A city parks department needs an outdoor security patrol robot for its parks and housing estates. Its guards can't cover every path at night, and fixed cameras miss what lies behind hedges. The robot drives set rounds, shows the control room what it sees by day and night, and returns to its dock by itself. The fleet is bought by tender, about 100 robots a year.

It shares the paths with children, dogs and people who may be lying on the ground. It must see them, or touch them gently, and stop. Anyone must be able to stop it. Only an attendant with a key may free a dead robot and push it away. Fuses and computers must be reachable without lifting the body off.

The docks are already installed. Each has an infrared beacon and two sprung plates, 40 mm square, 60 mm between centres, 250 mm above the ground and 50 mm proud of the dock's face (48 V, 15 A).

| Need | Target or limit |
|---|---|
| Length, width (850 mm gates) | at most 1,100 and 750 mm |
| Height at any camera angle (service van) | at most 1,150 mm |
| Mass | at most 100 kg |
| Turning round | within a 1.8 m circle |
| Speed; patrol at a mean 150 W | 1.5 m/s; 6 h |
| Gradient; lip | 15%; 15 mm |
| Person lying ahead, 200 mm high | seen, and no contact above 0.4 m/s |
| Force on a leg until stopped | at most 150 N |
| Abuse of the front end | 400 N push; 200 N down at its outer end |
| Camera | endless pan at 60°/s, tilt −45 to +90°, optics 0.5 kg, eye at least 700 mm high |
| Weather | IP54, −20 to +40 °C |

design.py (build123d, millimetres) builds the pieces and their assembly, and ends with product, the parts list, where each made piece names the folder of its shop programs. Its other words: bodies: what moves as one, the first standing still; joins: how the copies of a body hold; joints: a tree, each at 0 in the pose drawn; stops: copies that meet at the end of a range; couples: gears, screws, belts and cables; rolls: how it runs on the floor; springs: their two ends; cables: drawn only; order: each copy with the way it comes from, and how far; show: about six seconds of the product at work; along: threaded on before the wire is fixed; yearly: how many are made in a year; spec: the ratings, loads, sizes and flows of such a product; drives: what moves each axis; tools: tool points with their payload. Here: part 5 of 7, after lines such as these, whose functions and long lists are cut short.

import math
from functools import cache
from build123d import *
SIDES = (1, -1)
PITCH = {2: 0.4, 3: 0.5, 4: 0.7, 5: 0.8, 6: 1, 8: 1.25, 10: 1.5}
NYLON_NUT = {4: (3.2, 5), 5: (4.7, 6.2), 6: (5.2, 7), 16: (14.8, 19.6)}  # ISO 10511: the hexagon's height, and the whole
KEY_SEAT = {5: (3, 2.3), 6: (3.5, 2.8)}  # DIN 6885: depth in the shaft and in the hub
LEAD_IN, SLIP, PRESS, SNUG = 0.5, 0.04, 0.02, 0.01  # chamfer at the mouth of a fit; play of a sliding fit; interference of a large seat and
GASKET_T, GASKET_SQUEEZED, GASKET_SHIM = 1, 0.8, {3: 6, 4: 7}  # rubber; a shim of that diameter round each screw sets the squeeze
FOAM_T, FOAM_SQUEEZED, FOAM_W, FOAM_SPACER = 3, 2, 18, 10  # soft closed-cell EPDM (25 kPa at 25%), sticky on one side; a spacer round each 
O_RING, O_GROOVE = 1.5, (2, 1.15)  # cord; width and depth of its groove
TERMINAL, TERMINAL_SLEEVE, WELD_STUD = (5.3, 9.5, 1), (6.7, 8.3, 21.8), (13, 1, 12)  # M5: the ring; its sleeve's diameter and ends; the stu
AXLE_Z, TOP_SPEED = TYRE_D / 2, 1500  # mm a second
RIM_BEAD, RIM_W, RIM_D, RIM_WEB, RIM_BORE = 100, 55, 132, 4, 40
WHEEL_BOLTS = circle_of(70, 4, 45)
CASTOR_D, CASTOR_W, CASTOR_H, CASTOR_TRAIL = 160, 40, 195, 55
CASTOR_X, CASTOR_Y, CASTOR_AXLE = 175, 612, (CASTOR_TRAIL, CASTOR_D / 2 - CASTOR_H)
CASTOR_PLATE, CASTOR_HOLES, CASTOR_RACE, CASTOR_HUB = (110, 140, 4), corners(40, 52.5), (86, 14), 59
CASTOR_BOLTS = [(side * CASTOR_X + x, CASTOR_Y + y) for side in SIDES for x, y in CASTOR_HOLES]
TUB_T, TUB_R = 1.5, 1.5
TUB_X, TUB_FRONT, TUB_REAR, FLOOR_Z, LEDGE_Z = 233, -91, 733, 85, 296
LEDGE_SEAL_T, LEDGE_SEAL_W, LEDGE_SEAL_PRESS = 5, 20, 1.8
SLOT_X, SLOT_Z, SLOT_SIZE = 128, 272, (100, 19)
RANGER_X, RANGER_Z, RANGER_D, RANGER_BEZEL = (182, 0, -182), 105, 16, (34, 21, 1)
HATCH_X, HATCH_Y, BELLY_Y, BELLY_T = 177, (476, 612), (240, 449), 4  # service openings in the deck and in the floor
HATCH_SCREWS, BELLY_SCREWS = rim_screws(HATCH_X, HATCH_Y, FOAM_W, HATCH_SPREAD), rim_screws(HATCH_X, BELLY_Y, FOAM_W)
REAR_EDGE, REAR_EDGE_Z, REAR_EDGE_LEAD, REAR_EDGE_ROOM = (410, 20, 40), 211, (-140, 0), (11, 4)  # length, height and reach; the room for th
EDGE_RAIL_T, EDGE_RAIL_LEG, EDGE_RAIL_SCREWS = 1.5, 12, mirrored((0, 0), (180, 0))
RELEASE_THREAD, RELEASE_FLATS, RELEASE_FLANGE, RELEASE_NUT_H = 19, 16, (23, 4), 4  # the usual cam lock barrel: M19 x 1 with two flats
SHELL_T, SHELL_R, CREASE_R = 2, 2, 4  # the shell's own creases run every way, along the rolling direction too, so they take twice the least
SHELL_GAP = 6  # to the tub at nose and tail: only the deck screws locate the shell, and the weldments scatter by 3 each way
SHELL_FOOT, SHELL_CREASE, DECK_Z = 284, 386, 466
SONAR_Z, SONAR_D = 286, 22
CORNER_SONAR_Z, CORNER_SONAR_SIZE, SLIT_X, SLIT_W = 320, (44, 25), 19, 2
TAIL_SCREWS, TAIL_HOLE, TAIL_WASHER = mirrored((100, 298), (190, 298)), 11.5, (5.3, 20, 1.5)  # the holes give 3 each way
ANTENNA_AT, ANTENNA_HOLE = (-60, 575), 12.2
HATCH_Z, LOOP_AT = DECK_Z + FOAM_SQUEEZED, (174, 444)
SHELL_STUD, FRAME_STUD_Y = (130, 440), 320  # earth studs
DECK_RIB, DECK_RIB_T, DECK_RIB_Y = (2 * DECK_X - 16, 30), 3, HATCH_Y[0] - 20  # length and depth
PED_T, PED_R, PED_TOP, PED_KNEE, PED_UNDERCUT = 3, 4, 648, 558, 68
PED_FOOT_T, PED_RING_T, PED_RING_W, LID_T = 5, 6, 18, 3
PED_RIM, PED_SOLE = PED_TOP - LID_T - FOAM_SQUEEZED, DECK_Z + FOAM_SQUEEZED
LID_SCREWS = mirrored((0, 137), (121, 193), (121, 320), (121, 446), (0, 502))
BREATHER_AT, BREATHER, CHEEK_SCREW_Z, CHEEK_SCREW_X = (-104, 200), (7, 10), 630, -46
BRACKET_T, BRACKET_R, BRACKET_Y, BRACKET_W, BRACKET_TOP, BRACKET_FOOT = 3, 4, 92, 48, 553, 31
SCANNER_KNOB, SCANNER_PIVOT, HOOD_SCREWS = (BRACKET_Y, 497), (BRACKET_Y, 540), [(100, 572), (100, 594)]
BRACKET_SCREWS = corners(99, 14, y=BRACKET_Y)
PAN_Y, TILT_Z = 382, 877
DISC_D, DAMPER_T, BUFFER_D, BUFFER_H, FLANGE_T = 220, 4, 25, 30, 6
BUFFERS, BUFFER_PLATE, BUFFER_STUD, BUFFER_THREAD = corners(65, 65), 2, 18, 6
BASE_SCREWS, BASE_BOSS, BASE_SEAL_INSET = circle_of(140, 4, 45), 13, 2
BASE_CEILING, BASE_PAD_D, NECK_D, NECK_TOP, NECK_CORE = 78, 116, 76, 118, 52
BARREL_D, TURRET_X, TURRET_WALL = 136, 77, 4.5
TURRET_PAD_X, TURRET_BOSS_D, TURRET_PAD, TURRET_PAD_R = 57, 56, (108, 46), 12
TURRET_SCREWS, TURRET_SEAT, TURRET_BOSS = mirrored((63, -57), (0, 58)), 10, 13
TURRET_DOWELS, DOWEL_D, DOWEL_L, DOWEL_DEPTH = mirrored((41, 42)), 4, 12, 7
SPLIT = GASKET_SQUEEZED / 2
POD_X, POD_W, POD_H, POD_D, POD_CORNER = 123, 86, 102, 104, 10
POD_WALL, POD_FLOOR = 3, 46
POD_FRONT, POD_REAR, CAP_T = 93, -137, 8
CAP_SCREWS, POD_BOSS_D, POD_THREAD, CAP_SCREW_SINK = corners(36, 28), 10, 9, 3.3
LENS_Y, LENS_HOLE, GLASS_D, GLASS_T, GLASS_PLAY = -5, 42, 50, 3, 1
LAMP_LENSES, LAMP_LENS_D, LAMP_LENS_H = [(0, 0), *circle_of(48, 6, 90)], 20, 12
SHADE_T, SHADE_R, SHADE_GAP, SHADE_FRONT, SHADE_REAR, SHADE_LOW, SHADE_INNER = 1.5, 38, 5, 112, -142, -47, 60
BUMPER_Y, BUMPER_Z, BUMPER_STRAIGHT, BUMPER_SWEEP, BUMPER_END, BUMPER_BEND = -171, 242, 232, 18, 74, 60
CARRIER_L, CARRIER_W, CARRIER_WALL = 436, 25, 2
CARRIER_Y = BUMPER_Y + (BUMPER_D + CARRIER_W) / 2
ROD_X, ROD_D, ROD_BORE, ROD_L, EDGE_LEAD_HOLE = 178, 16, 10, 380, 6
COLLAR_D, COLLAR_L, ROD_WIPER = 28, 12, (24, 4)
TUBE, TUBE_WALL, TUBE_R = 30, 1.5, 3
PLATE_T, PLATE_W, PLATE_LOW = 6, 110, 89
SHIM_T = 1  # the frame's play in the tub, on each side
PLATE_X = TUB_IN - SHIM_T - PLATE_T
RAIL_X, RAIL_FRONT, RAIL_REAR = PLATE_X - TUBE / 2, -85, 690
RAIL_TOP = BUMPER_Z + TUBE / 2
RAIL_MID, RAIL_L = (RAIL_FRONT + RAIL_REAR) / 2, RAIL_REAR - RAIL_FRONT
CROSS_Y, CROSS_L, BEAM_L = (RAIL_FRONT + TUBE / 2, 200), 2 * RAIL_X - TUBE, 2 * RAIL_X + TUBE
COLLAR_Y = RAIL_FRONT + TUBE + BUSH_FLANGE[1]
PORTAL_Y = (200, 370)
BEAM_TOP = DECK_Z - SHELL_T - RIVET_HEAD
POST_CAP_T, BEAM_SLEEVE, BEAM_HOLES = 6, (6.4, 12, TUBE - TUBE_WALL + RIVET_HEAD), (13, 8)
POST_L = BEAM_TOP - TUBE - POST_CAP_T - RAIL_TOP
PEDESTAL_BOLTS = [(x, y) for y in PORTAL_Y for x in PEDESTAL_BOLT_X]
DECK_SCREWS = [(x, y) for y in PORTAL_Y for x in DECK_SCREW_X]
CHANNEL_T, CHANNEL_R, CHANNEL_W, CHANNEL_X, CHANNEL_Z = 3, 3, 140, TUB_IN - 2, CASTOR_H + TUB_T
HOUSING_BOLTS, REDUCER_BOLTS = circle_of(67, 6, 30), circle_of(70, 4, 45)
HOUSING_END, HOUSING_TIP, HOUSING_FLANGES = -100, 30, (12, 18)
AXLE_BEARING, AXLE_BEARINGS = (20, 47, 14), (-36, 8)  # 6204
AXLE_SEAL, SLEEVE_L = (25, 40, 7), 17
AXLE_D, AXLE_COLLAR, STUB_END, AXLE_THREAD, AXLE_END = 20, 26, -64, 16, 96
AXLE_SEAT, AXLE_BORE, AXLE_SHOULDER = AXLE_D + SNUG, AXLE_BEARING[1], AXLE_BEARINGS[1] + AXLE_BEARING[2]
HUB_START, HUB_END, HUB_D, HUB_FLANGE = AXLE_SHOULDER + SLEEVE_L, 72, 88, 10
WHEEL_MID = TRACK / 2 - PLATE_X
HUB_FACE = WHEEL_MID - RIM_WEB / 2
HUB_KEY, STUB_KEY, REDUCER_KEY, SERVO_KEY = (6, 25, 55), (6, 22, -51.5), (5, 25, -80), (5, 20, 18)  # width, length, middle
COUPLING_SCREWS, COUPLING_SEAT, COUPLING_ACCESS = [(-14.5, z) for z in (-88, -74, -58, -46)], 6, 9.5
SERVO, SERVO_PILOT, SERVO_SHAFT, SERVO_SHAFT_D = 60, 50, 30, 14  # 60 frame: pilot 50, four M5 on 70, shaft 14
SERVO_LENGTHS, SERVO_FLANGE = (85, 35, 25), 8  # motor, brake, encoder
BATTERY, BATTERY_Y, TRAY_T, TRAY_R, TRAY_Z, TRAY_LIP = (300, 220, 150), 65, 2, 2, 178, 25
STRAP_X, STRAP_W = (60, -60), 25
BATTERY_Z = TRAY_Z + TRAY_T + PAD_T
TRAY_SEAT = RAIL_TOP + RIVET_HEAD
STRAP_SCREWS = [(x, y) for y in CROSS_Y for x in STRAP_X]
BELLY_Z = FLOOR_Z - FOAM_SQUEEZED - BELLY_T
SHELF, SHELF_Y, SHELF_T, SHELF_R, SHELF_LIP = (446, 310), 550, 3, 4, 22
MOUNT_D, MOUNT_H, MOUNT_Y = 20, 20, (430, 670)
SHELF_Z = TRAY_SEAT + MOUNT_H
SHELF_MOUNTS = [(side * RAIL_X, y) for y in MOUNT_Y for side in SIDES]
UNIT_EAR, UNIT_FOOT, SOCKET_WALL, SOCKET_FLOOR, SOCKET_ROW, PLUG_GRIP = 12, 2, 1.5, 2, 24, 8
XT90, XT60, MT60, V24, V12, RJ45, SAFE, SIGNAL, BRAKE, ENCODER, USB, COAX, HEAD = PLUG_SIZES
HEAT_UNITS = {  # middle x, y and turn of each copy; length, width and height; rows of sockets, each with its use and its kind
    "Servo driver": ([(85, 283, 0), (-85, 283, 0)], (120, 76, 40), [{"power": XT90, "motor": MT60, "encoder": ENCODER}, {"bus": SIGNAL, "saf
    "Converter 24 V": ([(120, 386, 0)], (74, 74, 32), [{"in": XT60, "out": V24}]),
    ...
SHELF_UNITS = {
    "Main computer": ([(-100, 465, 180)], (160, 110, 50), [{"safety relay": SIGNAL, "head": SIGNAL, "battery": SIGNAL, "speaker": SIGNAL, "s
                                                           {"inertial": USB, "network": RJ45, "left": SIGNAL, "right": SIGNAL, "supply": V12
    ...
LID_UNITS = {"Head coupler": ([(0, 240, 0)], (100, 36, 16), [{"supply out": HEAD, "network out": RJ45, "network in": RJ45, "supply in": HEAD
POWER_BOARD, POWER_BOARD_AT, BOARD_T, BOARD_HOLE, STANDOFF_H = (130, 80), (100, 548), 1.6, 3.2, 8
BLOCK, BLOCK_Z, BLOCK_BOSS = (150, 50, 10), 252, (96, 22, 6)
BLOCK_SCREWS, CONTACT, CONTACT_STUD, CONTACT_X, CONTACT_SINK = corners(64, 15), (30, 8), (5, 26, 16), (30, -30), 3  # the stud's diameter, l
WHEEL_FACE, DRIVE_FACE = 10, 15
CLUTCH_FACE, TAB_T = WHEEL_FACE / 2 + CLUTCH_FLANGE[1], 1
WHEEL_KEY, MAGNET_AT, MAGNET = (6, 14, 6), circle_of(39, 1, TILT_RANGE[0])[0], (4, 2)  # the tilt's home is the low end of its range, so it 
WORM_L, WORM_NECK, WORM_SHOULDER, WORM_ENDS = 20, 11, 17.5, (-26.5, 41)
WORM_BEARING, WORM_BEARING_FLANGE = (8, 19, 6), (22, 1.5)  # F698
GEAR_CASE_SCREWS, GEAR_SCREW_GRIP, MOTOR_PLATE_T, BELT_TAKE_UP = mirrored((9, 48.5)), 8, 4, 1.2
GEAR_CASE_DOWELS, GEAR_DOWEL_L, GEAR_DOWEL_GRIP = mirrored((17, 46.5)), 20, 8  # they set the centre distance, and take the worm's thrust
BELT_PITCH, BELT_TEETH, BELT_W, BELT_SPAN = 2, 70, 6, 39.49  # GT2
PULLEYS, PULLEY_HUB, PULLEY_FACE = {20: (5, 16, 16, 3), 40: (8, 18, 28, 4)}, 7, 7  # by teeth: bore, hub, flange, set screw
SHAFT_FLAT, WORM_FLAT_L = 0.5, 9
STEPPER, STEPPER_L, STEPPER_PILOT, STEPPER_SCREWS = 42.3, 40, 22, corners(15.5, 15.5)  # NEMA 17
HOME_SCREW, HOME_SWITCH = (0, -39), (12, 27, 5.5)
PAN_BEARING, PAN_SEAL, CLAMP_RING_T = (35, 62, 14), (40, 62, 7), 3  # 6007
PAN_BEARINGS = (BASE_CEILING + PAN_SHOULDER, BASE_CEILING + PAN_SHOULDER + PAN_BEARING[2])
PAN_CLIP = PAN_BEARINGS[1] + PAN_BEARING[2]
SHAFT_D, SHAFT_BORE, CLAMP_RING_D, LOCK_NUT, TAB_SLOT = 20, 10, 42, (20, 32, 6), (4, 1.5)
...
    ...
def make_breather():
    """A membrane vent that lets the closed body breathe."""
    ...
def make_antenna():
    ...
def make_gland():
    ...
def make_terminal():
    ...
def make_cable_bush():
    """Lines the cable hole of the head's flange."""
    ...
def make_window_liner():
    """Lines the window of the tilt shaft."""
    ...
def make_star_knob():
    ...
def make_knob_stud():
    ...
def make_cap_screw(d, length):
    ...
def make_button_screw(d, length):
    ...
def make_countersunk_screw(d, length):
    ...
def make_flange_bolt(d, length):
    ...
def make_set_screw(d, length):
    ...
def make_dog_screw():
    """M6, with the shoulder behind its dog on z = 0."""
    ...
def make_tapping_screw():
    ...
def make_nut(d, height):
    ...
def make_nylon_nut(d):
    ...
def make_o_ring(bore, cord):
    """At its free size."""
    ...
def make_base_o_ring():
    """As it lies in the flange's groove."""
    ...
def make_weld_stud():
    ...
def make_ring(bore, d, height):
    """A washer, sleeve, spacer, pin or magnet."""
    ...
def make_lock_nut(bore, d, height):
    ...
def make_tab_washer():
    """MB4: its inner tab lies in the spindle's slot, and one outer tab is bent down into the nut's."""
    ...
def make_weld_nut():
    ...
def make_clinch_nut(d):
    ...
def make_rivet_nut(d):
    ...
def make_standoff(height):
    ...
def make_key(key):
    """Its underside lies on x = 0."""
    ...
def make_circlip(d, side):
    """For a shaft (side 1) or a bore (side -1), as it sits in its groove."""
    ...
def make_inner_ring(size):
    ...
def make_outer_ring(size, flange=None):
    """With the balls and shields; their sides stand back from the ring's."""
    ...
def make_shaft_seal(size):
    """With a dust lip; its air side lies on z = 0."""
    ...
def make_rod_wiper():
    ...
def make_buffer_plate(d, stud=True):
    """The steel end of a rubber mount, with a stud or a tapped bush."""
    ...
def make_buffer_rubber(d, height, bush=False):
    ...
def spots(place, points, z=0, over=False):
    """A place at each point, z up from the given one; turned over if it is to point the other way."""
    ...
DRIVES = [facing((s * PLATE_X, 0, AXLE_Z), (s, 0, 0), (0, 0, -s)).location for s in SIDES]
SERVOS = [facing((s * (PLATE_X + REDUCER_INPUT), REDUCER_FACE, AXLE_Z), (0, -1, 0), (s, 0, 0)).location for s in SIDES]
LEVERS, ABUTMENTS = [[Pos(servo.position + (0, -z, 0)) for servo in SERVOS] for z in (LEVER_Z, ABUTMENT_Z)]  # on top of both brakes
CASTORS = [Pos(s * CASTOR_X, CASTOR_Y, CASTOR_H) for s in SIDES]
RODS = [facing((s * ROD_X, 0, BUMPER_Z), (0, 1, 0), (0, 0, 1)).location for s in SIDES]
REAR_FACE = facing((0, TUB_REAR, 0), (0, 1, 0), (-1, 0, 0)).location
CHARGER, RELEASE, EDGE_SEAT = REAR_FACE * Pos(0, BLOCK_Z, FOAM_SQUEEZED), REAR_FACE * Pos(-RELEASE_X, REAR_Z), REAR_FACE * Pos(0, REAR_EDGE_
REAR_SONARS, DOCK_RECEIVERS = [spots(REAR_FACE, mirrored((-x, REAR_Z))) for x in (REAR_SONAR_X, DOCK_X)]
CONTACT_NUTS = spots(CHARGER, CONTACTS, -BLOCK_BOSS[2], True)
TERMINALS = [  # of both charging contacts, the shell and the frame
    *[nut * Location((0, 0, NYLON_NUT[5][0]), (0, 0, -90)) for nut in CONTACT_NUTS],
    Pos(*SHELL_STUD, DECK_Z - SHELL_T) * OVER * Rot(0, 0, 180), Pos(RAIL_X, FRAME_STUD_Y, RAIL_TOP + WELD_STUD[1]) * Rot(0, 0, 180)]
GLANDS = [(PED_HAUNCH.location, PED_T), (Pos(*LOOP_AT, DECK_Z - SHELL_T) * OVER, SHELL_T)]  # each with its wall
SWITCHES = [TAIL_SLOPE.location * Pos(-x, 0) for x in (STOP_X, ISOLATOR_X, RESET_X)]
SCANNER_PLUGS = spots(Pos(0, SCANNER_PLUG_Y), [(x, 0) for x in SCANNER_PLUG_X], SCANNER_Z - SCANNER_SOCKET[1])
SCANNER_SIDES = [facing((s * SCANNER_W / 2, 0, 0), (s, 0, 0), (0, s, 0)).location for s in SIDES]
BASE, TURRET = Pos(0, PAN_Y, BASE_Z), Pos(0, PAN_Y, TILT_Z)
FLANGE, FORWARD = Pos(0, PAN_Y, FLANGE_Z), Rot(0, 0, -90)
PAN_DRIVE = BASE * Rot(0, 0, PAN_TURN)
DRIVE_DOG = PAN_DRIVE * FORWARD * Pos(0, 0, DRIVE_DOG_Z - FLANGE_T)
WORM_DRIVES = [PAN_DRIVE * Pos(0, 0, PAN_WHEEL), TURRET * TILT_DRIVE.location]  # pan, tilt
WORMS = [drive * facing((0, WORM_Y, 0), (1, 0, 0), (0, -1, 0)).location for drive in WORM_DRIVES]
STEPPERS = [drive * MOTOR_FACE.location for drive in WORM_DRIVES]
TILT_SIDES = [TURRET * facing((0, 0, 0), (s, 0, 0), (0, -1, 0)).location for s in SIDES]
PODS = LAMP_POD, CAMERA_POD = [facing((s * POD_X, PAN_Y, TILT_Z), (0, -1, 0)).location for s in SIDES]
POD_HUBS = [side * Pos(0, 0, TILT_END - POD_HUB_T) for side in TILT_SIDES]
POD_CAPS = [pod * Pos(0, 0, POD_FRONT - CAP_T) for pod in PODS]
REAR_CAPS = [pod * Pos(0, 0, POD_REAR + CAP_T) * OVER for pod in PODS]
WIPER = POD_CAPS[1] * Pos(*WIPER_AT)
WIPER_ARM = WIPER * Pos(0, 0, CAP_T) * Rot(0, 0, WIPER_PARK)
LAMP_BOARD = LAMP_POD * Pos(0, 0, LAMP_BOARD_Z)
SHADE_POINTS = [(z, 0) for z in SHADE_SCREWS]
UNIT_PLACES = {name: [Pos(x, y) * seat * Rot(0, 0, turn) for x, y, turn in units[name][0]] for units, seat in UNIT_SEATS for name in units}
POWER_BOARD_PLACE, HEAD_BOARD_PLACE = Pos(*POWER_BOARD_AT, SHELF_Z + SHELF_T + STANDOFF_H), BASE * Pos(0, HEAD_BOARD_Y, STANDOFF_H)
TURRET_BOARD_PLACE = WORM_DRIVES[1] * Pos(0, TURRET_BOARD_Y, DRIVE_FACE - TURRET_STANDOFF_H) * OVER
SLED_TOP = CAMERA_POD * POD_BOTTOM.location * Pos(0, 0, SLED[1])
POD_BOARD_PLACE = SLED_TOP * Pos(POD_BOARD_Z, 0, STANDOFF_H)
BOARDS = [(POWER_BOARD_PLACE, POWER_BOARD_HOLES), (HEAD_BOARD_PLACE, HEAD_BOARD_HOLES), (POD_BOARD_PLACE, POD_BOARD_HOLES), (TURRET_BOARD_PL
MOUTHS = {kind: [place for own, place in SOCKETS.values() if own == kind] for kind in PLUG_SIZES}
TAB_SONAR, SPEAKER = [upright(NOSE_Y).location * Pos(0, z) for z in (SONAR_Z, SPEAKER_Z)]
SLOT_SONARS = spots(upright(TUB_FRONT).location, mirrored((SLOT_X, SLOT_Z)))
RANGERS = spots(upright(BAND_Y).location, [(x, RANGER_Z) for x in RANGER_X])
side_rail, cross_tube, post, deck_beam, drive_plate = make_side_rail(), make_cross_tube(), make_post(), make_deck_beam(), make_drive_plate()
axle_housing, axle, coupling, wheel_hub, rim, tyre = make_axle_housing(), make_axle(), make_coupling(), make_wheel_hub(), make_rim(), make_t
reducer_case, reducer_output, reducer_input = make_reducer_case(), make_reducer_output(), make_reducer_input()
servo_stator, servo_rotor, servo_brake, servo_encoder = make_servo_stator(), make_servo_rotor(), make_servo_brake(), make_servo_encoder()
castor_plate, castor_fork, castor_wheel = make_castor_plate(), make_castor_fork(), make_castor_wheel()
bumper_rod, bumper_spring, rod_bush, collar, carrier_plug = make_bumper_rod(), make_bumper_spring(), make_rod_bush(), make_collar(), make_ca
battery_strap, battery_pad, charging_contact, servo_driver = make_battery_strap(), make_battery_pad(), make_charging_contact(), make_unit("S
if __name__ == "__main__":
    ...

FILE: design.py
    ledge_seal, fender_cheek, scanner_bracket, star_knob, knob_stud = make_ledge_seal(), make_fender_cheek(), make_scanner_bracket(), make_star_knob(), make_knob_stud()
    ranger, dock_receiver = make_ranger(), make_round_sensor(RANGER_D)
    slot_sonar, corner_sonar = make_twin_sonar(SLOT_SIZE, SENSOR_DEPTH), make_twin_sonar(CORNER_SONAR_SIZE, CORNER_SONAR_DEPTH)
    switch_body, switch_nut, switch_contacts, round_sonar = make_switch_body(), make_switch_nut(), make_switch_contacts(), make_round_sensor(SONAR_D)
    post_cap, beam_sleeve, drive_shim, brake_lever, brake_abutment = make_post_cap(), make_ring(*BEAM_SLEEVE), make_drive_shim(), make_brake_lever(), make_brake_abutment()
    tail_shim, tail_washer = make_tail_shim(), make_ring(*TAIL_WASHER)
    slit_cord, scanner_plug, dog_screw, tapping_screw = make_slit_cord(), make_scanner_plug(), make_dog_screw(), make_tapping_screw()
    worm_carrier, worm, worm_wheel, belt, home_switch = make_worm_carrier(), make_worm(), make_worm_wheel(), make_belt(), make_home_switch()
    clutch_hub, disc_spring, stop_pin, gland, terminal = make_clutch_hub(), make_disc_spring(), make_ring(0, *STOP_PIN), make_gland(), make_terminal()
    stepper_caps, stepper_stator, stepper_shaft, motor_pulley, worm_pulley = make_stepper_caps(), make_stepper_stator(), make_stepper_shaft(), make_pulley(20), make_pulley(40)
    pod_body, pod_hub, rear_cap, pod_gasket, lamp_lens = make_pod_body(), make_pod_hub(), make_rear_cap(), make_pod_gasket(), make_lamp_lens()
    axle_inner, axle_outer, axle_seal, axle_clip = make_inner_ring(AXLE_BEARING), make_outer_ring(AXLE_BEARING), make_shaft_seal(AXLE_SEAL), make_circlip(47, -1)
    pan_inner, pan_outer, worm_inner, worm_outer = make_inner_ring(PAN_BEARING), make_outer_ring(PAN_BEARING), make_inner_ring(WORM_BEARING), make_outer_ring(WORM_BEARING, WORM_BEARING_FLANGE)
    tilt_inner, tilt_outer, tilt_seal, tilt_clip, worm_clip = make_inner_ring(TILT_BEARING), make_outer_ring(TILT_BEARING), make_shaft_seal((SHAFT_D - SLIP, *TILT_SEAL[1:])), make_circlip(20, 1), make_circlip(8, 1)
    hub_key, stub_key, reducer_key, servo_key, wheel_key = map(make_key, (HUB_KEY, STUB_KEY, REDUCER_KEY, SERVO_KEY, WHEEL_KEY))
    seal_sleeve, carrier_dowel = make_ring(AXLE_D, AXLE_SEAL[0], SLEEVE_L), make_ring(0, DOWEL_D, GEAR_DOWEL_L)
    axle_washer, shade_nut, shade_spacer, contact_nut, gland_nut = make_ring(17, 30, 3), make_nut(4, 3.2), make_ring(4.3, 8, SHADE_GAP), make_nut(5, NYLON_NUT[5][0]), make_nut(12, 5)
    nylon_nut, gasket_shim = {d: make_nylon_nut(d) for d in NYLON_NUT}, {d: make_ring(d + 0.2, outside, GASKET_SQUEEZED) for d, outside in GASKET_SHIM.items()}
    foam_spacer, foot_washer, driver_stud = make_ring(5.3, FOAM_SPACER, FOAM_SQUEEZED), make_ring(10.5, 20, FOAM_SQUEEZED), make_ring(0, 4, 12)
    contact_seal, hub_seal = make_o_ring(CONTACT_STUD[0], O_RING), make_o_ring(SHAFT_D, O_RING)
    weld_nut, rivet_nut_6, rivet_nut_8, clinch_nut_4, clinch_nut_5 = make_weld_nut(), make_rivet_nut(6), make_rivet_nut(8), make_clinch_nut(4), make_clinch_nut(5)
    standoff, turret_standoff, dowel, magnet = make_standoff(STANDOFF_H), make_standoff(TURRET_STANDOFF_H), make_ring(0, DOWEL_D, DOWEL_L), make_ring(0, *MAGNET)
    buffer_plate, buffer_rubber = make_buffer_plate(BUFFER_D), make_buffer_rubber(BUFFER_D, BUFFER_H)
    mount_foot, mount_plate, mount_rubber = make_buffer_plate(MOUNT_D), make_buffer_plate(MOUNT_D, False), make_buffer_rubber(MOUNT_D, MOUNT_H, True)
    key_seat = lambda d, key: Pos(d / 2 - KEY_SEAT[key[0]][0], 0, key[2])
    pulley_places = [(worm_place * Pos(0, 0, WORM_ENDS[1]) * OVER, worm_place * Pos(0, BELT_SPAN, WORM_ENDS[1]) * OVER) for worm_place in WORMS]
    set_screw_place = lambda d, length, z, flat=0: facing((d / 2 - flat + length, 0, z), (1, 0, 0), (0, 0, 1)).location
    assembly = Compound(children=[
        HERE * make_tub(),  # Tub
        HERE * make_front_panel(),  # Front panel
        HERE * make_crossmember(),  # Crossmember
        HERE * make_rear_panel(),  # Rear panel
        *[Pos(s * RAIL_X, RAIL_MID, BUMPER_Z) * Rot(0, 0, 90) * side_rail for s in SIDES],  # Side rail
        *[Pos(0, y, BUMPER_Z) * cross_tube for y in CROSS_Y],  # Cross tube
        *[facing((s * RAIL_X, y, RAIL_TOP + POST_L / 2), (-s, 0, 0), (0, 0, 1)).location * post for y in PORTAL_Y for s in SIDES],  # Post
        *[place * post_cap for place in spots(HERE, DECK_SCREWS, RAIL_TOP + POST_L)],  # Post cap
        *[Pos(0, y, BEAM_TOP - TUBE / 2) * deck_beam for y in PORTAL_Y],  # Deck beam
        *[place * beam_sleeve for place in spots(HERE, DECK_SCREWS, BEAM_TOP - TUBE + TUBE_WALL)],  # Beam sleeve
        *[facing((s * PLATE_X, 0, AXLE_Z), (s, 0, 0), (0, 0, 1)).location * drive_plate for s in SIDES],  # Drive plate
        *[drive * Pos(0, 0, PLATE_T) * drive_shim for drive in DRIVES],  # Drive shim
        HERE * make_castor_beam(),  # Castor beam
        *[place * weld_nut for place in spots(HERE, CASTOR_BOLTS, CHANNEL_Z + CHANNEL_T)],  # Weld nut
        *[place * rivet_nut_6 for place in spots(HERE, SHELF_MOUNTS + STRAP_SCREWS, RAIL_TOP)],  # Rivet nut M6
        *[place * rivet_nut_8 for place in spots(HERE, PEDESTAL_BOLTS, BEAM_TOP)],  # Rivet nut M8
        Pos(RAIL_X, FRAME_STUD_Y, RAIL_TOP) * make_weld_stud(),  # Frame stud

        *[drive * axle_housing for drive in DRIVES],  # Axle housing
        *[drive * axle for drive in DRIVES],  # Axle
        *[drive * Pos(0, 0, z) * axle_inner for drive in DRIVES for z in AXLE_BEARINGS],  # Axle bearing inner
        *[drive * Pos(0, 0, z) * axle_outer for drive in DRIVES for z in AXLE_BEARINGS],  # Axle bearing outer
        *[drive * Pos(0, 0, AXLE_BEARINGS[0]) * OVER * axle_clip for drive in DRIVES],  # Axle circlip
        *[drive * Pos(0, 0, AXLE_SHOULDER) * seal_sleeve for drive in DRIVES],  # Seal sleeve
        *[drive * Pos(0, 0, AXLE_SHOULDER + 0.7 + AXLE_SEAL[2]) * OVER * axle_seal for drive in DRIVES],  # Axle seal
        *[drive * key_seat(AXLE_D, HUB_KEY) * hub_key for drive in DRIVES],  # Hub key
        *[drive * key_seat(AXLE_D, STUB_KEY) * stub_key for drive in DRIVES],  # Axle key
        *[drive * key_seat(SERVO_SHAFT_D, REDUCER_KEY) * reducer_key for drive in DRIVES],  # Coupling key
        *[servo * key_seat(SERVO_SHAFT_D, SERVO_KEY) * servo_key for servo in SERVOS],  # Servo key
        *[place * make_cap_screw(6, 20) for drive in DRIVES for place in spots(drive, HOUSING_BOLTS, PLATE_T + SHIM_T + TUB_T)],  # Housing screw
        *[drive * coupling for drive in DRIVES],  # Coupling
        *[place * make_cap_screw(5, 16) for drive in DRIVES for place in spots(drive * upright(COUPLING_SEAT).location, COUPLING_SCREWS, 0, True)],  # Coupling screw
        *[drive * reducer_case for drive in DRIVES],  # Reducer case
        *[drive * reducer_output for drive in DRIVES],  # Reducer output
        *[drive * reducer_input for drive in DRIVES],  # Reducer input
        *[place * make_cap_screw(5, 20) for drive in DRIVES for place in spots(drive, REDUCER_BOLTS, HOUSING_END - SERVO_FLANGE, True)],  # Reducer screw
        *[servo * servo_stator for servo in SERVOS],  # Servo stator
        *[servo * servo_rotor for servo in SERVOS],  # Servo rotor
        *[servo * servo_brake for servo in SERVOS],  # Servo brake
        *[servo * servo_encoder for servo in SERVOS],  # Servo encoder
        *[place * brake_lever for place in LEVERS],  # Brake lever
        *[place * brake_abutment for place in ABUTMENTS],  # Brake abutment
        *[place * make_cap_screw(5, 16) for servo in SERVOS for place in spots(servo, REDUCER_BOLTS, -SERVO_FLANGE, True)],  # Servo screw
        *[drive * wheel_hub for drive in DRIVES],  # Wheel hub
        *[drive * Pos(0, 0, HUB_END) * axle_washer for drive in DRIVES],  # Axle washer
        *[drive * Pos(0, 0, HUB_END + 3) * nylon_nut[AXLE_THREAD] for drive in DRIVES],  # Axle nut
        *[drive * Pos(0, 0, WHEEL_MID) * rim for drive in DRIVES],  # Rim
        *[drive * Pos(0, 0, WHEEL_MID) * tyre for drive in DRIVES],  # Tyre
        *[place * make_flange_bolt(8, 16) for drive in DRIVES for place in spots(drive, WHEEL_BOLTS, HUB_FACE + RIM_WEB)],  # Wheel bolt
        *[castor * castor_plate for castor in CASTORS],  # Castor plate
        *[castor * castor_fork for castor in CASTORS],  # Castor fork
        *[castor * Pos(0, *CASTOR_AXLE) * Rot(0, 90, 0) * castor_wheel for castor in CASTORS],  # Castor wheel
        *[place * make_flange_bolt(10, 20) for place in spots(HERE, CASTOR_BOLTS, CASTOR_H - CASTOR_PLATE[2], True)],  # Castor bolt

        Pos(0, BUMPER_Y, BUMPER_Z) * make_bumper_tube(),  # Bumper tube
        Pos(0, BUMPER_Y, BUMPER_Z) * make_safety_edge(),  # Safety edge
        Pos(0, CARRIER_Y, BUMPER_Z) * make_bumper_carrier(),  # Bumper carrier
        *[facing((s * CARRIER_L / 2, CARRIER_Y, BUMPER_Z), (s, 0, 0), (0, 1, 0)).location * carrier_plug for s in SIDES],  # Carrier plug
        *[rod * Pos(0, 0, CARRIER_Y - CARRIER_W / 2 + CARRIER_WALL) * bumper_rod for rod in RODS],  # Bumper rod
        *[rod * place * rod_bush for place in (Pos(0, 0, CROSS_Y[0] + TUBE / 2), Pos(0, 0, CROSS_Y[1] - TUBE / 2) * OVER) for rod in RODS],  # Rod bush
        *[rod * Pos(0, 0, TUB_FRONT + TUB_T) * make_rod_wiper() for rod in RODS],  # Rod wiper
        *[rod * Pos(0, 0, COLLAR_Y) * collar for rod in RODS],  # Rod collar
        *[rod * set_screw_place(ROD_D, 8, COLLAR_Y + COLLAR_L / 2) * make_set_screw(6, 8) for rod in RODS],  # Collar screw
        *[rod * Pos(0, 0, COLLAR_Y + COLLAR_L) * bumper_spring for rod in RODS],  # Bumper spring

        HERE * make_battery_tray(),  # Battery tray

        *[Pos(x, BATTERY_Y, z) * battery_pad for z in (TRAY_Z + TRAY_T, BATTERY_TOP) for x in STRAP_X],  # Battery pad
        Pos(0, BATTERY_Y, BATTERY_Z) * make_battery(),  # Battery
        *[Pos(x, 0) * battery_strap for x in STRAP_X],  # Battery strap
        *[place * make_cap_screw(6, 20) for place in spots(HERE, STRAP_SCREWS, TRAY_SEAT + 2 * TRAY_T)],  # Strap screw
        Pos(0, 0, BELLY_Z) * make_belly_plate(),  # Belly plate
        Pos(0, 0, FLOOR_Z - FOAM_T) * make_belly_gasket(),  # Belly gasket
        *[place * foam_spacer for seat, points in ((Pos(0, 0, PED_RIM), LID_SCREWS), (Pos(0, 0, DECK_Z), HATCH_SCREWS), (Pos(0, 0, BELLY_Z + BELLY_T), BELLY_SCREWS), (REAR_FACE * Pos(0, BLOCK_Z), BLOCK_SCREWS)) for place in spots(seat, points)],  # Gasket spacer
        *[place * make_button_screw(5, 10) for place in spots(HERE, BELLY_SCREWS, BELLY_Z, True)],  # Belly screw
        *[place * servo_driver for place in UNIT_PLACES["Servo driver"]],  # Servo driver
        UNIT_PLACES["Converter 24 V"][0] * make_unit("Converter 24 V"),  # Converter 24 V
        UNIT_PLACES["Converter 12 V"][0] * make_unit("Converter 12 V"),  # Converter 12 V
        UNIT_PLACES["Contactor"][0] * make_unit("Contactor"),  # Contactor
        UNIT_PLACES["Precharge unit"][0] * make_unit("Precharge unit"),  # Precharge unit
        *[place * driver_stud for place in spots(HERE, unit_screws(HEAT_UNITS), BELLY_Z)],  # Driver stud
        *[place * nylon_nut[4] for place in spots(HERE, unit_screws(HEAT_UNITS), BELLY_Z + BELLY_T + UNIT_FOOT)],  # Driver nut
        *[place * mount_foot for place in spots(HERE, SHELF_MOUNTS, TRAY_SEAT)],  # Mount foot
        *[place * mount_rubber for place in spots(HERE, SHELF_MOUNTS, TRAY_SEAT)],  # Mount rubber
        *[place * mount_plate for place in spots(HERE, SHELF_MOUNTS, SHELF_Z, True)],  # Mount plate
        Pos(0, 0, SHELF_Z) * make_electronics_tray(),  # Electronics tray
        *[place * make_cap_screw(6, 8) for place in spots(HERE, SHELF_MOUNTS, SHELF_Z + SHELF_T)],  # Tray screw
        *[place * clinch_nut_4 for place in spots(HERE, unit_screws(SHELF_UNITS), SHELF_Z, True) + spots(LAMP_POD * POD_BOTTOM.location, SHADE_POINTS, LAMP_BRACKET_T)],  # Clinch nut M4
        UNIT_PLACES["Main computer"][0] * make_unit("Main computer"),  # Main computer
        UNIT_PLACES["Vision computer"][0] * make_unit("Vision computer"),  # Vision computer
        UNIT_PLACES["Network switch"][0] * make_unit("Network switch"),  # Network switch
        UNIT_PLACES["Radio router"][0] * make_unit("Radio router"),  # Radio router
        UNIT_PLACES["Inertial unit"][0] * make_unit("Inertial unit"),  # Inertial unit
        UNIT_PLACES["Safety relay"][0] * make_unit("Safety relay"),  # Safety relay
        UNIT_PLACES["Charge guard"][0] * make_unit("Charge guard"),  # Charge guard
        UNIT_PLACES["Main fuse"][0] * make_unit("Main fuse"),  # Main fuse
        *[place * make_cap_screw(4, 8) for place in spots(HERE, unit_screws(SHELF_UNITS), SHELF_Z + SHELF_T + UNIT_FOOT)],  # Computer screw
        *[place * standoff for place in spots(HERE, POWER_STANDOFFS, SHELF_Z + SHELF_T) + spots(BASE, HEAD_STANDOFFS) + spots(SLED_TOP, POD_STANDOFFS)],  # Standoff
        POWER_BOARD_PLACE * make_power_board(),  # Power board
        *[place * make_cap_screw(3, 6) for board, points in BOARDS for place in spots(board, points, BOARD_T)],  # Board screw
        *[place * make_plug(XT90) for place in MOUTHS[XT90]],  # Power plug
        *[place * make_plug(XT60) for place in MOUTHS[XT60]],  # Branch plug
        *[place * make_plug(MT60) for place in MOUTHS[MT60]],  # Motor plug
        *[place * make_plug(V24) for place in MOUTHS[V24]],  # Supply plug
        *[place * make_plug(V12) for place in MOUTHS[V12]],  # Computer plug
        *[place * make_plug(RJ45) for place in MOUTHS[RJ45]],  # Network plug
        *[place * make_plug(SAFE) for place in MOUTHS[SAFE]],  # Safety plug
        *[place * make_plug(SIGNAL) for place in MOUTHS[SIGNAL]],  # Plug
        *[place * make_plug(BRAKE) for place in MOUTHS[BRAKE]],  # Brake plug
        *[place * make_plug(ENCODER) for place in MOUTHS[ENCODER]],  # Encoder plug
        *[place * make_plug(USB) for place in MOUTHS[USB]],  # USB plug
        *[place * make_plug(COAX) for place in MOUTHS[COAX]],  # Aerial plug
        *[place * make_plug(HEAD) for place in MOUTHS[HEAD]],  # Head plug
        CHARGER * make_contact_block(),  # Contact block
        REAR_FACE * Pos(0, BLOCK_Z) * make_block_gasket(),  # Block gasket
        *[CHARGER * Pos(x, 0, BLOCK[2] - CONTACT_SINK) * charging_contact for x in CONTACT_X],  # Charging contact
        *[place * contact_seal for place in spots(CHARGER, CONTACTS, BLOCK[2] - CONTACT_SINK - O_GROOVE[1] + O_RING / 2)],  # Contact O-ring
        *[place * contact_nut for place in CONTACT_NUTS],  # Contact nut
        *[place * terminal for place in TERMINALS],  # Ring terminal
        *[place * Pos(0, 0, TERMINAL[2]) * nylon_nut[5] for place in TERMINALS],  # Terminal nut
        *[place * make_button_screw(5, 16) for place in spots(CHARGER, BLOCK_SCREWS, BLOCK[2])],  # Block screw
        *[place * clinch_nut_5 for place in spots(REAR_FACE * Pos(0, BLOCK_Z), BLOCK_SCREWS, -TUB_T, True) + spots(REAR_FACE, TAIL_SCREWS, -TUB_T, True) + spots(EDGE_SEAT, EDGE_RAIL_SCREWS, -TUB_T, True) + spots(HERE, BRACKET_SCREWS + HATCH_SCREWS, DECK_Z - SHELL_T, True) + spots(HERE, BELLY_SCREWS, FLOOR_Z + TUB_T)],  # Clinch nut M5
        Pos(0, TUB_REAR, REAR_EDGE_Z) * make_edge_rail(),  # Edge rail
        *[place * make_button_screw(5, 8) for place in spots(EDGE_SEAT, EDGE_RAIL_SCREWS, EDGE_RAIL_T)],  # Rail screw
        Pos(0, TUB_REAR, REAR_EDGE_Z) * make_rear_edge(),  # Rear edge
        *[place * round_sonar for place in REAR_SONARS],  # Rear sonar
        *[place * dock_receiver for place in DOCK_RECEIVERS],  # Dock receiver
        RELEASE * make_release_body(),  # Release body
        RELEASE * make_release_cylinder(),  # Release cylinder
        RELEASE * Pos(0, 0, -TUB_T) * OVER * make_nut(RELEASE_THREAD, RELEASE_NUT_H),  # Release nut
        *[place * slot_sonar for place in SLOT_SONARS],  # Slot sonar
        *[place * ranger for place in RANGERS],  # Ranger

        *[Pos(0, 0, LEDGE_Z - TUB_T - LEDGE_SEAL_T / 2) * Rot(0, 90 - 90 * s, 0) * ledge_seal for s in SIDES],  # Ledge seal
        HERE * make_nose_seal(),  # Nose seal
        HERE * make_tail_seal(),  # Tail seal
        HERE * make_shell(),  # Shell
        *[plane.location * fender_cheek for plane in (CHEEK_PLANE, OTHER_CHEEK_PLANE)],  # Fender cheek
        HERE * make_scanner_well(),  # Scanner well
        upright(DECK_RIB_Y + DECK_RIB_T / 2).location * Pos(0, DECK_Z - SHELL_T) * make_deck_rib(),  # Deck rib
        HERE * make_well_gasket(),  # Well gasket
        *[place * slit_cord for place in SLITS],  # Slit cord
        Pos(*SHELL_STUD, DECK_Z) * OVER * make_ring(0, 5, 12),  # Shell stud
        TAB_SONAR * round_sonar,  # Nose sonar
        *[plane.location * corner_sonar for plane in NOSE_CORNERS],  # Corner sonar
        SPEAKER * Pos(0, 0, -SHELL_T) * make_speaker(),  # Speaker
        SWITCHES[0] * switch_body,  # Stop button body
        SWITCHES[0] * make_stop_head(),  # Stop button head
        SWITCHES[0] * Pos(0, 0, -SHELL_T) * switch_nut,  # Stop button nut
        SWITCHES[0] * switch_contacts,  # Stop button contacts
        SWITCHES[1] * make_isolator_body(),  # Isolator body
        SWITCHES[1] * make_isolator_knob(),  # Isolator knob
        SWITCHES[1] * Pos(0, 0, -SHELL_T) * switch_nut,  # Isolator nut
        SWITCHES[1] * make_isolator_contacts(),  # Isolator contacts
        SWITCHES[2] * switch_body,  # Reset button body
        SWITCHES[2] * make_reset_head(),  # Reset button head
        SWITCHES[2] * Pos(0, 0, -SHELL_T) * switch_nut,  # Reset button nut
        SWITCHES[2] * switch_contacts,  # Reset button contacts
        Pos(0, 0, DECK_Z) * make_hatch_gasket(),  # Hatch gasket
        Pos(0, 0, HATCH_Z) * make_hatch_cover(),  # Hatch cover
        *[place * make_button_screw(5, 10) for place in spots(HERE, HATCH_SCREWS, HATCH_Z + SHELL_T)],  # Hatch screw
        Pos(*ANTENNA_AT, HATCH_Z + SHELL_T) * make_antenna(),  # Antenna
        Pos(*ANTENNA_AT, HATCH_Z) * OVER * make_nut(12, 6),  # Antenna nut
        *[place * make_button_screw(6, 40) for place in spots(HERE, DECK_SCREWS, DECK_Z)],  # Deck screw
        *[place * tail_shim for place in spots(REAR_FACE, TAIL_SCREWS)],  # Tail shim
        *[place * tail_washer for place in spots(REAR_FACE, TAIL_SCREWS, SHELL_GAP + SHELL_T)],  # Tail washer
        *[place * make_button_screw(5, 20) for place in spots(REAR_FACE, TAIL_SCREWS, SHELL_GAP + SHELL_T + TAIL_WASHER[2])],  # Tail screw
        HERE * make_foot_gasket(),  # Foot gasket
        *[place * foot_washer for place in spots(HERE, PEDESTAL_BOLTS, DECK_Z)],  # Foot washer
        HERE * make_pedestal_front(),  # Pedestal front
        HERE * make_pedestal_back(),  # Pedestal back
        HERE * make_pedestal_foot(),  # Pedestal foot
        HERE * make_pedestal_ring(),  # Pedestal ring
        PED_CHEEK.location * Pos(CHEEK_SCREW_X, 0) * make_button_screw(5, 12),  # Cheek screw
        PED_CHEEK.location * Pos(CHEEK_SCREW_X, 0, -PED_T) * OVER * nylon_nut[5],  # Cheek nut
        *[place * gland for place, _ in GLANDS],  # Cable gland
        *[place * Pos(0, 0, -wall) * OVER * gland_nut for place, wall in GLANDS],  # Gland nut
        *[place * make_flange_bolt(8, 30) for place in spots(HERE, PEDESTAL_BOLTS, PED_SOLE + PED_FOOT_T)],  # Pedestal bolt
        HERE * make_lid_gasket(),  # Lid gasket
        HERE * make_pedestal_lid(),  # Pedestal lid
        Pos(*BREATHER_AT, PED_TOP) * make_breather(),  # Breather
        UNIT_PLACES["Head coupler"][0] * make_unit("Head coupler"),  # Head coupler
        *[place * driver_stud for place in spots(HERE, unit_screws(LID_UNITS), PED_TOP, True)],  # Coupler stud
        *[place * nylon_nut[4] for place in spots(HERE, unit_screws(LID_UNITS), PED_TOP - LID_T - UNIT_FOOT, True)],  # Coupler nut
        *[place * make_button_screw(5, 12) for place in spots(HERE, LID_SCREWS, PED_TOP)],  # Lid screw
        *[Pos(0, BRACKET_Y) * Rot(0, 0, 90 - 90 * s) * scanner_bracket for s in SIDES],  # Scanner bracket
        *[place * make_button_screw(5, 8) for place in spots(HERE, BRACKET_SCREWS, DECK_Z + BRACKET_T)],  # Bracket screw
        HERE * make_scanner_body(),  # Scanner body
        HERE * make_scanner_optics(),  # Scanner optics
        HERE * make_scanner_display(),  # Scanner display
        *[place * scanner_plug for place in SCANNER_PLUGS],  # Scanner plug
        *[side * Pos(s * SCANNER_PIVOT[0], SCANNER_PIVOT[1], BRACKET_T) * make_cap_screw(5, 12) for s, side in zip(SIDES, SCANNER_SIDES)],  # Pivot screw
        *[side * Pos(s * SCANNER_KNOB[0], SCANNER_KNOB[1], BRACKET_T) * star_knob for s, side in zip(SIDES, SCANNER_SIDES)],  # Star knob
        *[side * Pos(s * SCANNER_KNOB[0], SCANNER_KNOB[1], BRACKET_T) * knob_stud for s, side in zip(SIDES, SCANNER_SIDES)],  # Knob stud
        HERE * make_scanner_hood(),  # Scanner hood
        *[side * Pos(s * y, z, SHELL_T) * make_button_screw(5, 10) for s, side in zip(SIDES, SCANNER_SIDES) for y, z in HOOD_SCREWS],  # Hood screw

        Pos(0, PAN_Y, PED_TOP) * make_damper_plate(),  # Damper plate
        Pos(0, PAN_Y, PED_TOP + DAMPER_T) * make_damper_collar(),  # Damper collar
        Pos(0, PAN_Y, PED_TOP + DAMPER_T) * make_damper_boot(),  # Damper boot
        *[place * buffer_plate for place in spots(FLANGE, BUFFERS, -BUFFER_H) + spots(FLANGE, BUFFERS, 0, True)],  # Buffer plate
        *[place * buffer_rubber for place in spots(FLANGE, BUFFERS, -BUFFER_H)],  # Buffer rubber
        *[place * nylon_nut[6] for place in spots(Pos(0, PAN_Y), BUFFERS, PED_TOP - LID_T, True) + spots(BASE, BUFFERS)],  # Buffer nut
        FLANGE * make_head_flange(),  # Head flange
        BASE * Pos(0, 0, O_RING / 2 - O_GROOVE[1]) * make_base_o_ring(),  # Base O-ring
        *[place * make_countersunk_screw(6, 16) for place in spots(FLANGE, BASE_SCREWS, 0, True)],  # Base screw
        BASE * Pos(*FLANGE_CABLE_HOLE[:2]) * make_cable_bush(),  # Cable bush
        HEAD_BOARD_PLACE * make_head_board(),  # Head board
        FLANGE * make_slip_ring_stator(),  # Slip ring stator
        FLANGE * make_slip_ring_rotor(),  # Slip ring rotor
        DRIVE_DOG * make_drive_dog(),  # Drive dog
        DRIVE_DOG * DRIVE_DOG_SCREW.location * make_insert(*DRIVE_DOG_INSERT),  # Drive dog insert
        DRIVE_DOG * set_screw_place(ROTOR_STUB[0], 4, ROTOR_STUB[1] / 2) * make_set_screw(3, 4),  # Drive dog screw
        *[place * make_cap_screw(3, 8) for place in spots(FLANGE, SLIP_RING_SCREWS, -3, True)],  # Slip ring screw
        BASE * make_pan_base(),  # Pan base
        *[BASE * Pos(0, 0, z) * pan_inner for z in PAN_BEARINGS],  # Pan bearing inner
        *[BASE * Pos(0, 0, z) * pan_outer for z in PAN_BEARINGS],  # Pan bearing outer
        BASE * Pos(0, 0, PAN_CLIP) * make_circlip(62, -1),  # Pan circlip
        BASE * Pos(0, 0, NECK_TOP) * OVER * make_shaft_seal(PAN_SEAL),  # Pan seal
        PAN_DRIVE * FORWARD * make_pan_spindle(),  # Pan spindle
        PAN_DRIVE * FORWARD * Pos(0, 0, PAN_BEARINGS[0] - CLAMP_RING_T) * make_clamp_ring(),  # Clamp ring
        PAN_DRIVE * FORWARD * Pos(0, 0, SPINDLE_NUT) * make_tab_washer(),  # Tab washer
        PAN_DRIVE * Pos(0, 0, SPINDLE_NUT) * OVER * make_lock_nut(*LOCK_NUT),  # Lock nut
        *[place * make_countersunk_screw(5, 16) for place in spots(BASE, SPINDLE_SCREWS, SPINDLE_FACE - SPINDLE_FLANGE[1], True)],  # Spindle screw

        *[drive * FORWARD * worm_wheel for drive in WORM_DRIVES],  # Worm wheel
        *[drive * FORWARD * clutch_hub for drive in WORM_DRIVES],  # Clutch hub
        *[drive * Pos(0, 0, TAB_T - WHEEL_FACE / 2) * disc_spring for drive in WORM_DRIVES],  # Disc spring
        *[drive * FORWARD * key_seat(SHAFT_D, WHEEL_KEY) * wheel_key for drive in WORM_DRIVES],  # Wheel key
        *[drive * FORWARD * Pos(*MAGNET_AT, CLUTCH_FACE - MAGNET[1]) * magnet for drive in WORM_DRIVES],  # Home magnet
        *[drive * Pos(*HOME_SCREW, DRIVE_FACE) * home_switch for drive in WORM_DRIVES],  # Home switch
        *[drive * Pos(*HOME_SCREW, DRIVE_FACE - HOME_SWITCH[2]) * OVER * make_cap_screw(3, 10) for drive in WORM_DRIVES],  # Home screw
        *[drive * worm_carrier for drive in WORM_DRIVES],  # Worm carrier
        *[place * make_cap_screw(4, 16) for drive in WORM_DRIVES for place in spots(drive, GEAR_CASE_SCREWS, DRIVE_FACE + GEAR_SCREW_GRIP)],  # Carrier screw
        *[place * carrier_dowel for drive in WORM_DRIVES for place in spots(drive, GEAR_CASE_DOWELS, DRIVE_FACE - GEAR_DOWEL_GRIP)],  # Carrier dowel
        *[place * worm for place in WORMS],  # Worm
        *[place * end * Pos(0, 0, WORM_SHOULDER) * worm_inner for place in WORMS for end in (HERE, OVER)],  # Worm bearing inner
        *[place * end * Pos(0, 0, WORM_SHOULDER) * worm_outer for place in WORMS for end in (HERE, OVER)],  # Worm bearing outer
        *[place * end * Pos(0, 0, WORM_SEAT) * worm_clip for place in WORMS for end in (HERE, OVER)],  # Worm circlip
        *[stepper * stepper_caps for stepper in STEPPERS],  # Stepper caps
        *[stepper * stepper_stator for stepper in STEPPERS],  # Stepper stator
        *[stepper * FORWARD * stepper_shaft for stepper in STEPPERS],  # Stepper shaft
        *[place * make_cap_screw(3, 8) for stepper in STEPPERS for place in spots(stepper, STEPPER_SCREWS, MOTOR_PLATE_T)],  # Stepper screw
        *[large * worm_pulley for large, _ in pulley_places],  # Worm pulley
        *[small * motor_pulley for _, small in pulley_places],  # Motor pulley
        *[large * set_screw_place(PULLEYS[40][0], 5, PULLEY_HUB / 2, SHAFT_FLAT) * make_set_screw(4, 5) for large, _ in pulley_places],  # Worm pulley screw
        *[small * set_screw_place(PULLEYS[20][0], 5, PULLEY_HUB / 2, SHAFT_FLAT) * make_set_screw(3, 5) for _, small in pulley_places],  # Motor pulley screw
        *[small * Pos(0, 0, PULLEY_HUB + 1 + PULLEY_FACE / 2) * Rot(0, 0, 90) * belt for _, small in pulley_places],  # Belt

        TURRET * make_turret_housing(),  # Turret housing
        TURRET * Rot(0, 0, 180) * make_turret_cover(),  # Turret cover
        TURRET * Plane.YZ.offset(-GASKET_T / 2).location * make_turret_gasket(),  # Turret gasket
        *[place * gasket_shim[4] for place in spots(TURRET * Plane.YZ.location, TURRET_SCREWS, -SPLIT)],  # Turret shim
        *[place * dowel for place in spots(TURRET * Plane.YZ.location, TURRET_DOWELS, -DOWEL_L / 2)],  # Turret dowel
        *[place * make_cap_screw(4, 20) for place in spots(TURRET * Plane.YZ.location, TURRET_SCREWS, TURRET_SEAT)],  # Turret screw
        TURRET * TEST_PORT.location * OVER * make_countersunk_screw(4, 8),  # Test plug
        *[place * turret_standoff for place in spots(WORM_DRIVES[1], TURRET_STANDOFFS, DRIVE_FACE, True)],  # Turret standoff

        TURRET_BOARD_PLACE * make_turret_board(),  # Turret board
        *[side * Pos(0, 0, TURRET_PAD_X) * tilt_inner for side in TILT_SIDES],  # Tilt bearing inner
        *[side * Pos(0, 0, TURRET_PAD_X) * tilt_outer for side in TILT_SIDES],  # Tilt bearing outer
        *[side * Pos(0, 0, TURRET_X) * OVER * tilt_seal for side in TILT_SIDES],  # Tilt seal
        TILT_SIDES[0] * make_tilt_shaft(),  # Tilt shaft
        TURRET * upright(-SHAFT_D / 2).location * Pos(TILT_WINDOW_X, 0) * make_window_liner(),  # Window liner
        *[TILT_SIDES[0] * Location((0, 0, x), (90 - 90 * s, 0, 0)) * tilt_clip for x, s in TILT_CLIPS],  # Tilt circlip
        TILT_SIDES[0] * Pos(0, 0, CLUTCH_NUT_X) * make_ring(SHAFT_D + 0.1, *CLUTCH_WASHER),  # Clutch washer
        TILT_SIDES[0] * Pos(0, 0, CLUTCH_NUT_X) * OVER * make_lock_nut(*CLUTCH_NUT),  # Clutch nut
        TILT_SIDES[0] * Pos(0, 0, STOP_ARM_X) * make_stop_arm(),  # Stop arm
        TILT_SIDES[0] * key_seat(SHAFT_D, TILT_KEYS[1]) * wheel_key,  # Arm key
        TILT_SIDES[0] * set_screw_place(SHAFT_D, 6, STOP_ARM_X + STOP_ARM[2] / 2, KEY_SEAT[6][0] - 6) * make_set_screw(5, 6),  # Arm screw
        *[place * stop_pin for place in spots(TURRET * Plane.YZ.location, STOP_PINS, -TURRET_PAD_X - STOP_PIN_DEPTH)],  # Stop pin

        *[pod * Rot(0, 0, 90 - 90 * s) * pod_body for s, pod in zip(SIDES, PODS)],  # Pod body
        *[hub * pod_hub for hub in POD_HUBS],  # Pod hub
        *[hub * Pos(0, 0, sum(POD_HUB_GROOVE[2:]) / 2) * hub_seal for hub in POD_HUBS],  # Hub O-ring
        *[place * make_countersunk_screw(4, 12) for hub in POD_HUBS for place in spots(hub, POD_HUB_SCREWS, -POD_WALL, True)],  # Pod screw
        *[hub * Rot(0, 0, turn) * set_screw_place(SHAFT_D - SLIP, 0, POD_HUB_T / 2) * dog_screw for hub in POD_HUBS for turn in (0, 180)],  # Pod set screw
        *[cap * OVER * pod_gasket for cap in POD_CAPS + REAR_CAPS],  # Pod gasket
        *[place * gasket_shim[3] for cap in POD_CAPS + REAR_CAPS for place in spots(cap, CAP_SCREWS, 0, True)],  # Cap shim
        *[cap * rear_cap for cap in REAR_CAPS],  # Rear cap
        POD_CAPS[0] * make_lamp_cap(),  # Lamp cap
        POD_CAPS[1] * make_camera_cap(),  # Camera cap
        *[place * make_cap_screw(3, 12) for cap in POD_CAPS + REAR_CAPS for place in spots(cap, CAP_SCREWS, CAP_T - CAP_SCREW_SINK)],  # Cap screw
        LAMP_POD * Pos(0, 0, (SHADE_FRONT + SHADE_REAR) / 2) * make_sunshade(),  # Sunshade
        CAMERA_POD * Pos(0, 0, (SHADE_FRONT + SHADE_REAR) / 2) * make_camera_sunshade(),  # Camera sunshade
        *[place * shade_spacer for pod in PODS for place in spots(pod * POD_TOP.location, SHADE_POINTS)],  # Shade spacer
        *[place * make_button_screw(4, 16) for pod in PODS for place in spots(pod * POD_TOP.location, SHADE_POINTS, SHADE_GAP + SHADE_T)],  # Shade screw
        *[place * shade_nut for pod in PODS for place in spots(pod * POD_TOP.location, SHADE_POINTS, POD_FLOOR - POD_H / 2, True)],  # Shade nut
        *[place * make_button_screw(4, 12) for pod in PODS for place in spots(pod * POD_BOTTOM.location, SHADE_POINTS, POD_FLOOR - POD_H / 2, True)],  # Sled screw
        CAMERA_POD * POD_BOTTOM.location * make_camera_sled(),  # Camera sled
        CAMERA_POD * make_camera(),  # Camera
        POD_BOARD_PLACE * make_pod_board(),  # Pod board
        *[place * make_countersunk_screw(3, 16) for place in spots(CAMERA_POD * POD_BOTTOM.location, [(z, 0) for z in CAMERA_SCREWS], 0, True)],  # Camera screw
        POD_CAPS[1] * Pos(0, LENS_Y, CAP_T) * make_camera_window(),  # Camera window
        WIPER * make_wiper_motor(),  # Wiper motor
        WIPER_ARM * make_wiper_shaft(),  # Wiper shaft
        WIPER * Pos(0, 0, WIPER_SEAL_ROOM[1] / 2) * make_o_ring(WIPER_SHAFT, WIPER_CORD),  # Wiper O-ring
        *[place * make_cap_screw(2, 5) for place in spots(WIPER, WIPER_EARS, -1.5, True)],  # Wiper screw
        WIPER_ARM * make_wiper_hub(),  # Wiper hub
        WIPER_ARM * Rot(0, 0, 180) * set_screw_place(WIPER_SHAFT, 4, WIPER_LIFT + WIPER_HUB[1] / 2, SHAFT_FLAT) * make_set_screw(3, 4),  # Wiper hub screw
        WIPER_ARM * make_wiper_arm(),  # Wiper arm
        *[place * make_cap_screw(2, 5) for place in spots(WIPER_ARM, LEAF_SCREWS, WIPER_TOP + LEAF_T)],  # Leaf screw
        WIPER_ARM * make_blade_holder(),  # Blade holder
        *[place * tapping_screw for place in spots(WIPER_ARM, BLADE_SCREWS, BLADE_TOP + LEAF_T)],  # Blade screw
        WIPER_ARM * make_wiper_blade(),  # Wiper blade
        POD_CAPS[1] * Pos(*PARK_PIN_AT, CAP_T - PARK_PIN_DEPTH) * make_ring(0, *PARK_PIN),  # Park pin
        LAMP_POD * make_lamp_bracket(),  # Lamp bracket
        LAMP_BOARD * make_lamp_board(),  # Lamp board
        LAMP_BOARD * Pos(0, 0, BOARD_T) * make_lens_holder(),  # Lens holder
        *[place * lamp_lens for place in spots(LAMP_BOARD, LAMP_LENSES, BOARD_T)],  # Lamp lens
        *[place * make_cap_screw(3, 16) for place in spots(LAMP_BOARD, HOLDER_SCREWS, BOARD_T + LAMP_LENS_H - 4)],  # Holder screw
        POD_CAPS[0] * Pos(0, 0, 0.5) * make_lamp_window(),  # Lamp window
    ])


# ---------------------------------------------------------------- product
def n(name, first=1, last=None):
    """The names of a piece's copies, from first to last."""
    return [f"{name}-{k}" for k in range(first, (last or first) + 1)]


def each(*names, k=1):
    """Copy k of each piece."""
    return [f"{name}-{k}" for name in names]


def share(name, count, k):
    """The k-th set of so many copies."""
    return n(name, count * (k - 1) + 1, count * k)


def joined(how, these, those):
    """Joins copy to copy, or all of these to one of those."""
    return [[a, b, how] for a, b in zip(these, those * len(these) if len(those) == 1 else those)]


def thread(d, start, end, male=False, pitch=None):
    return {"male": male, "d": d, "pitch": pitch or PITCH[d], "from": list(start), "to": list(end)}


def threads(plane, points, d, depth):
    """Tapped holes that go in under the plane, or above it if the depth is negative."""
    return [thread(d, plane.from_local_coords((x, y, 0)), plane.from_local_coords((x, y, -depth))) for x, y in points]
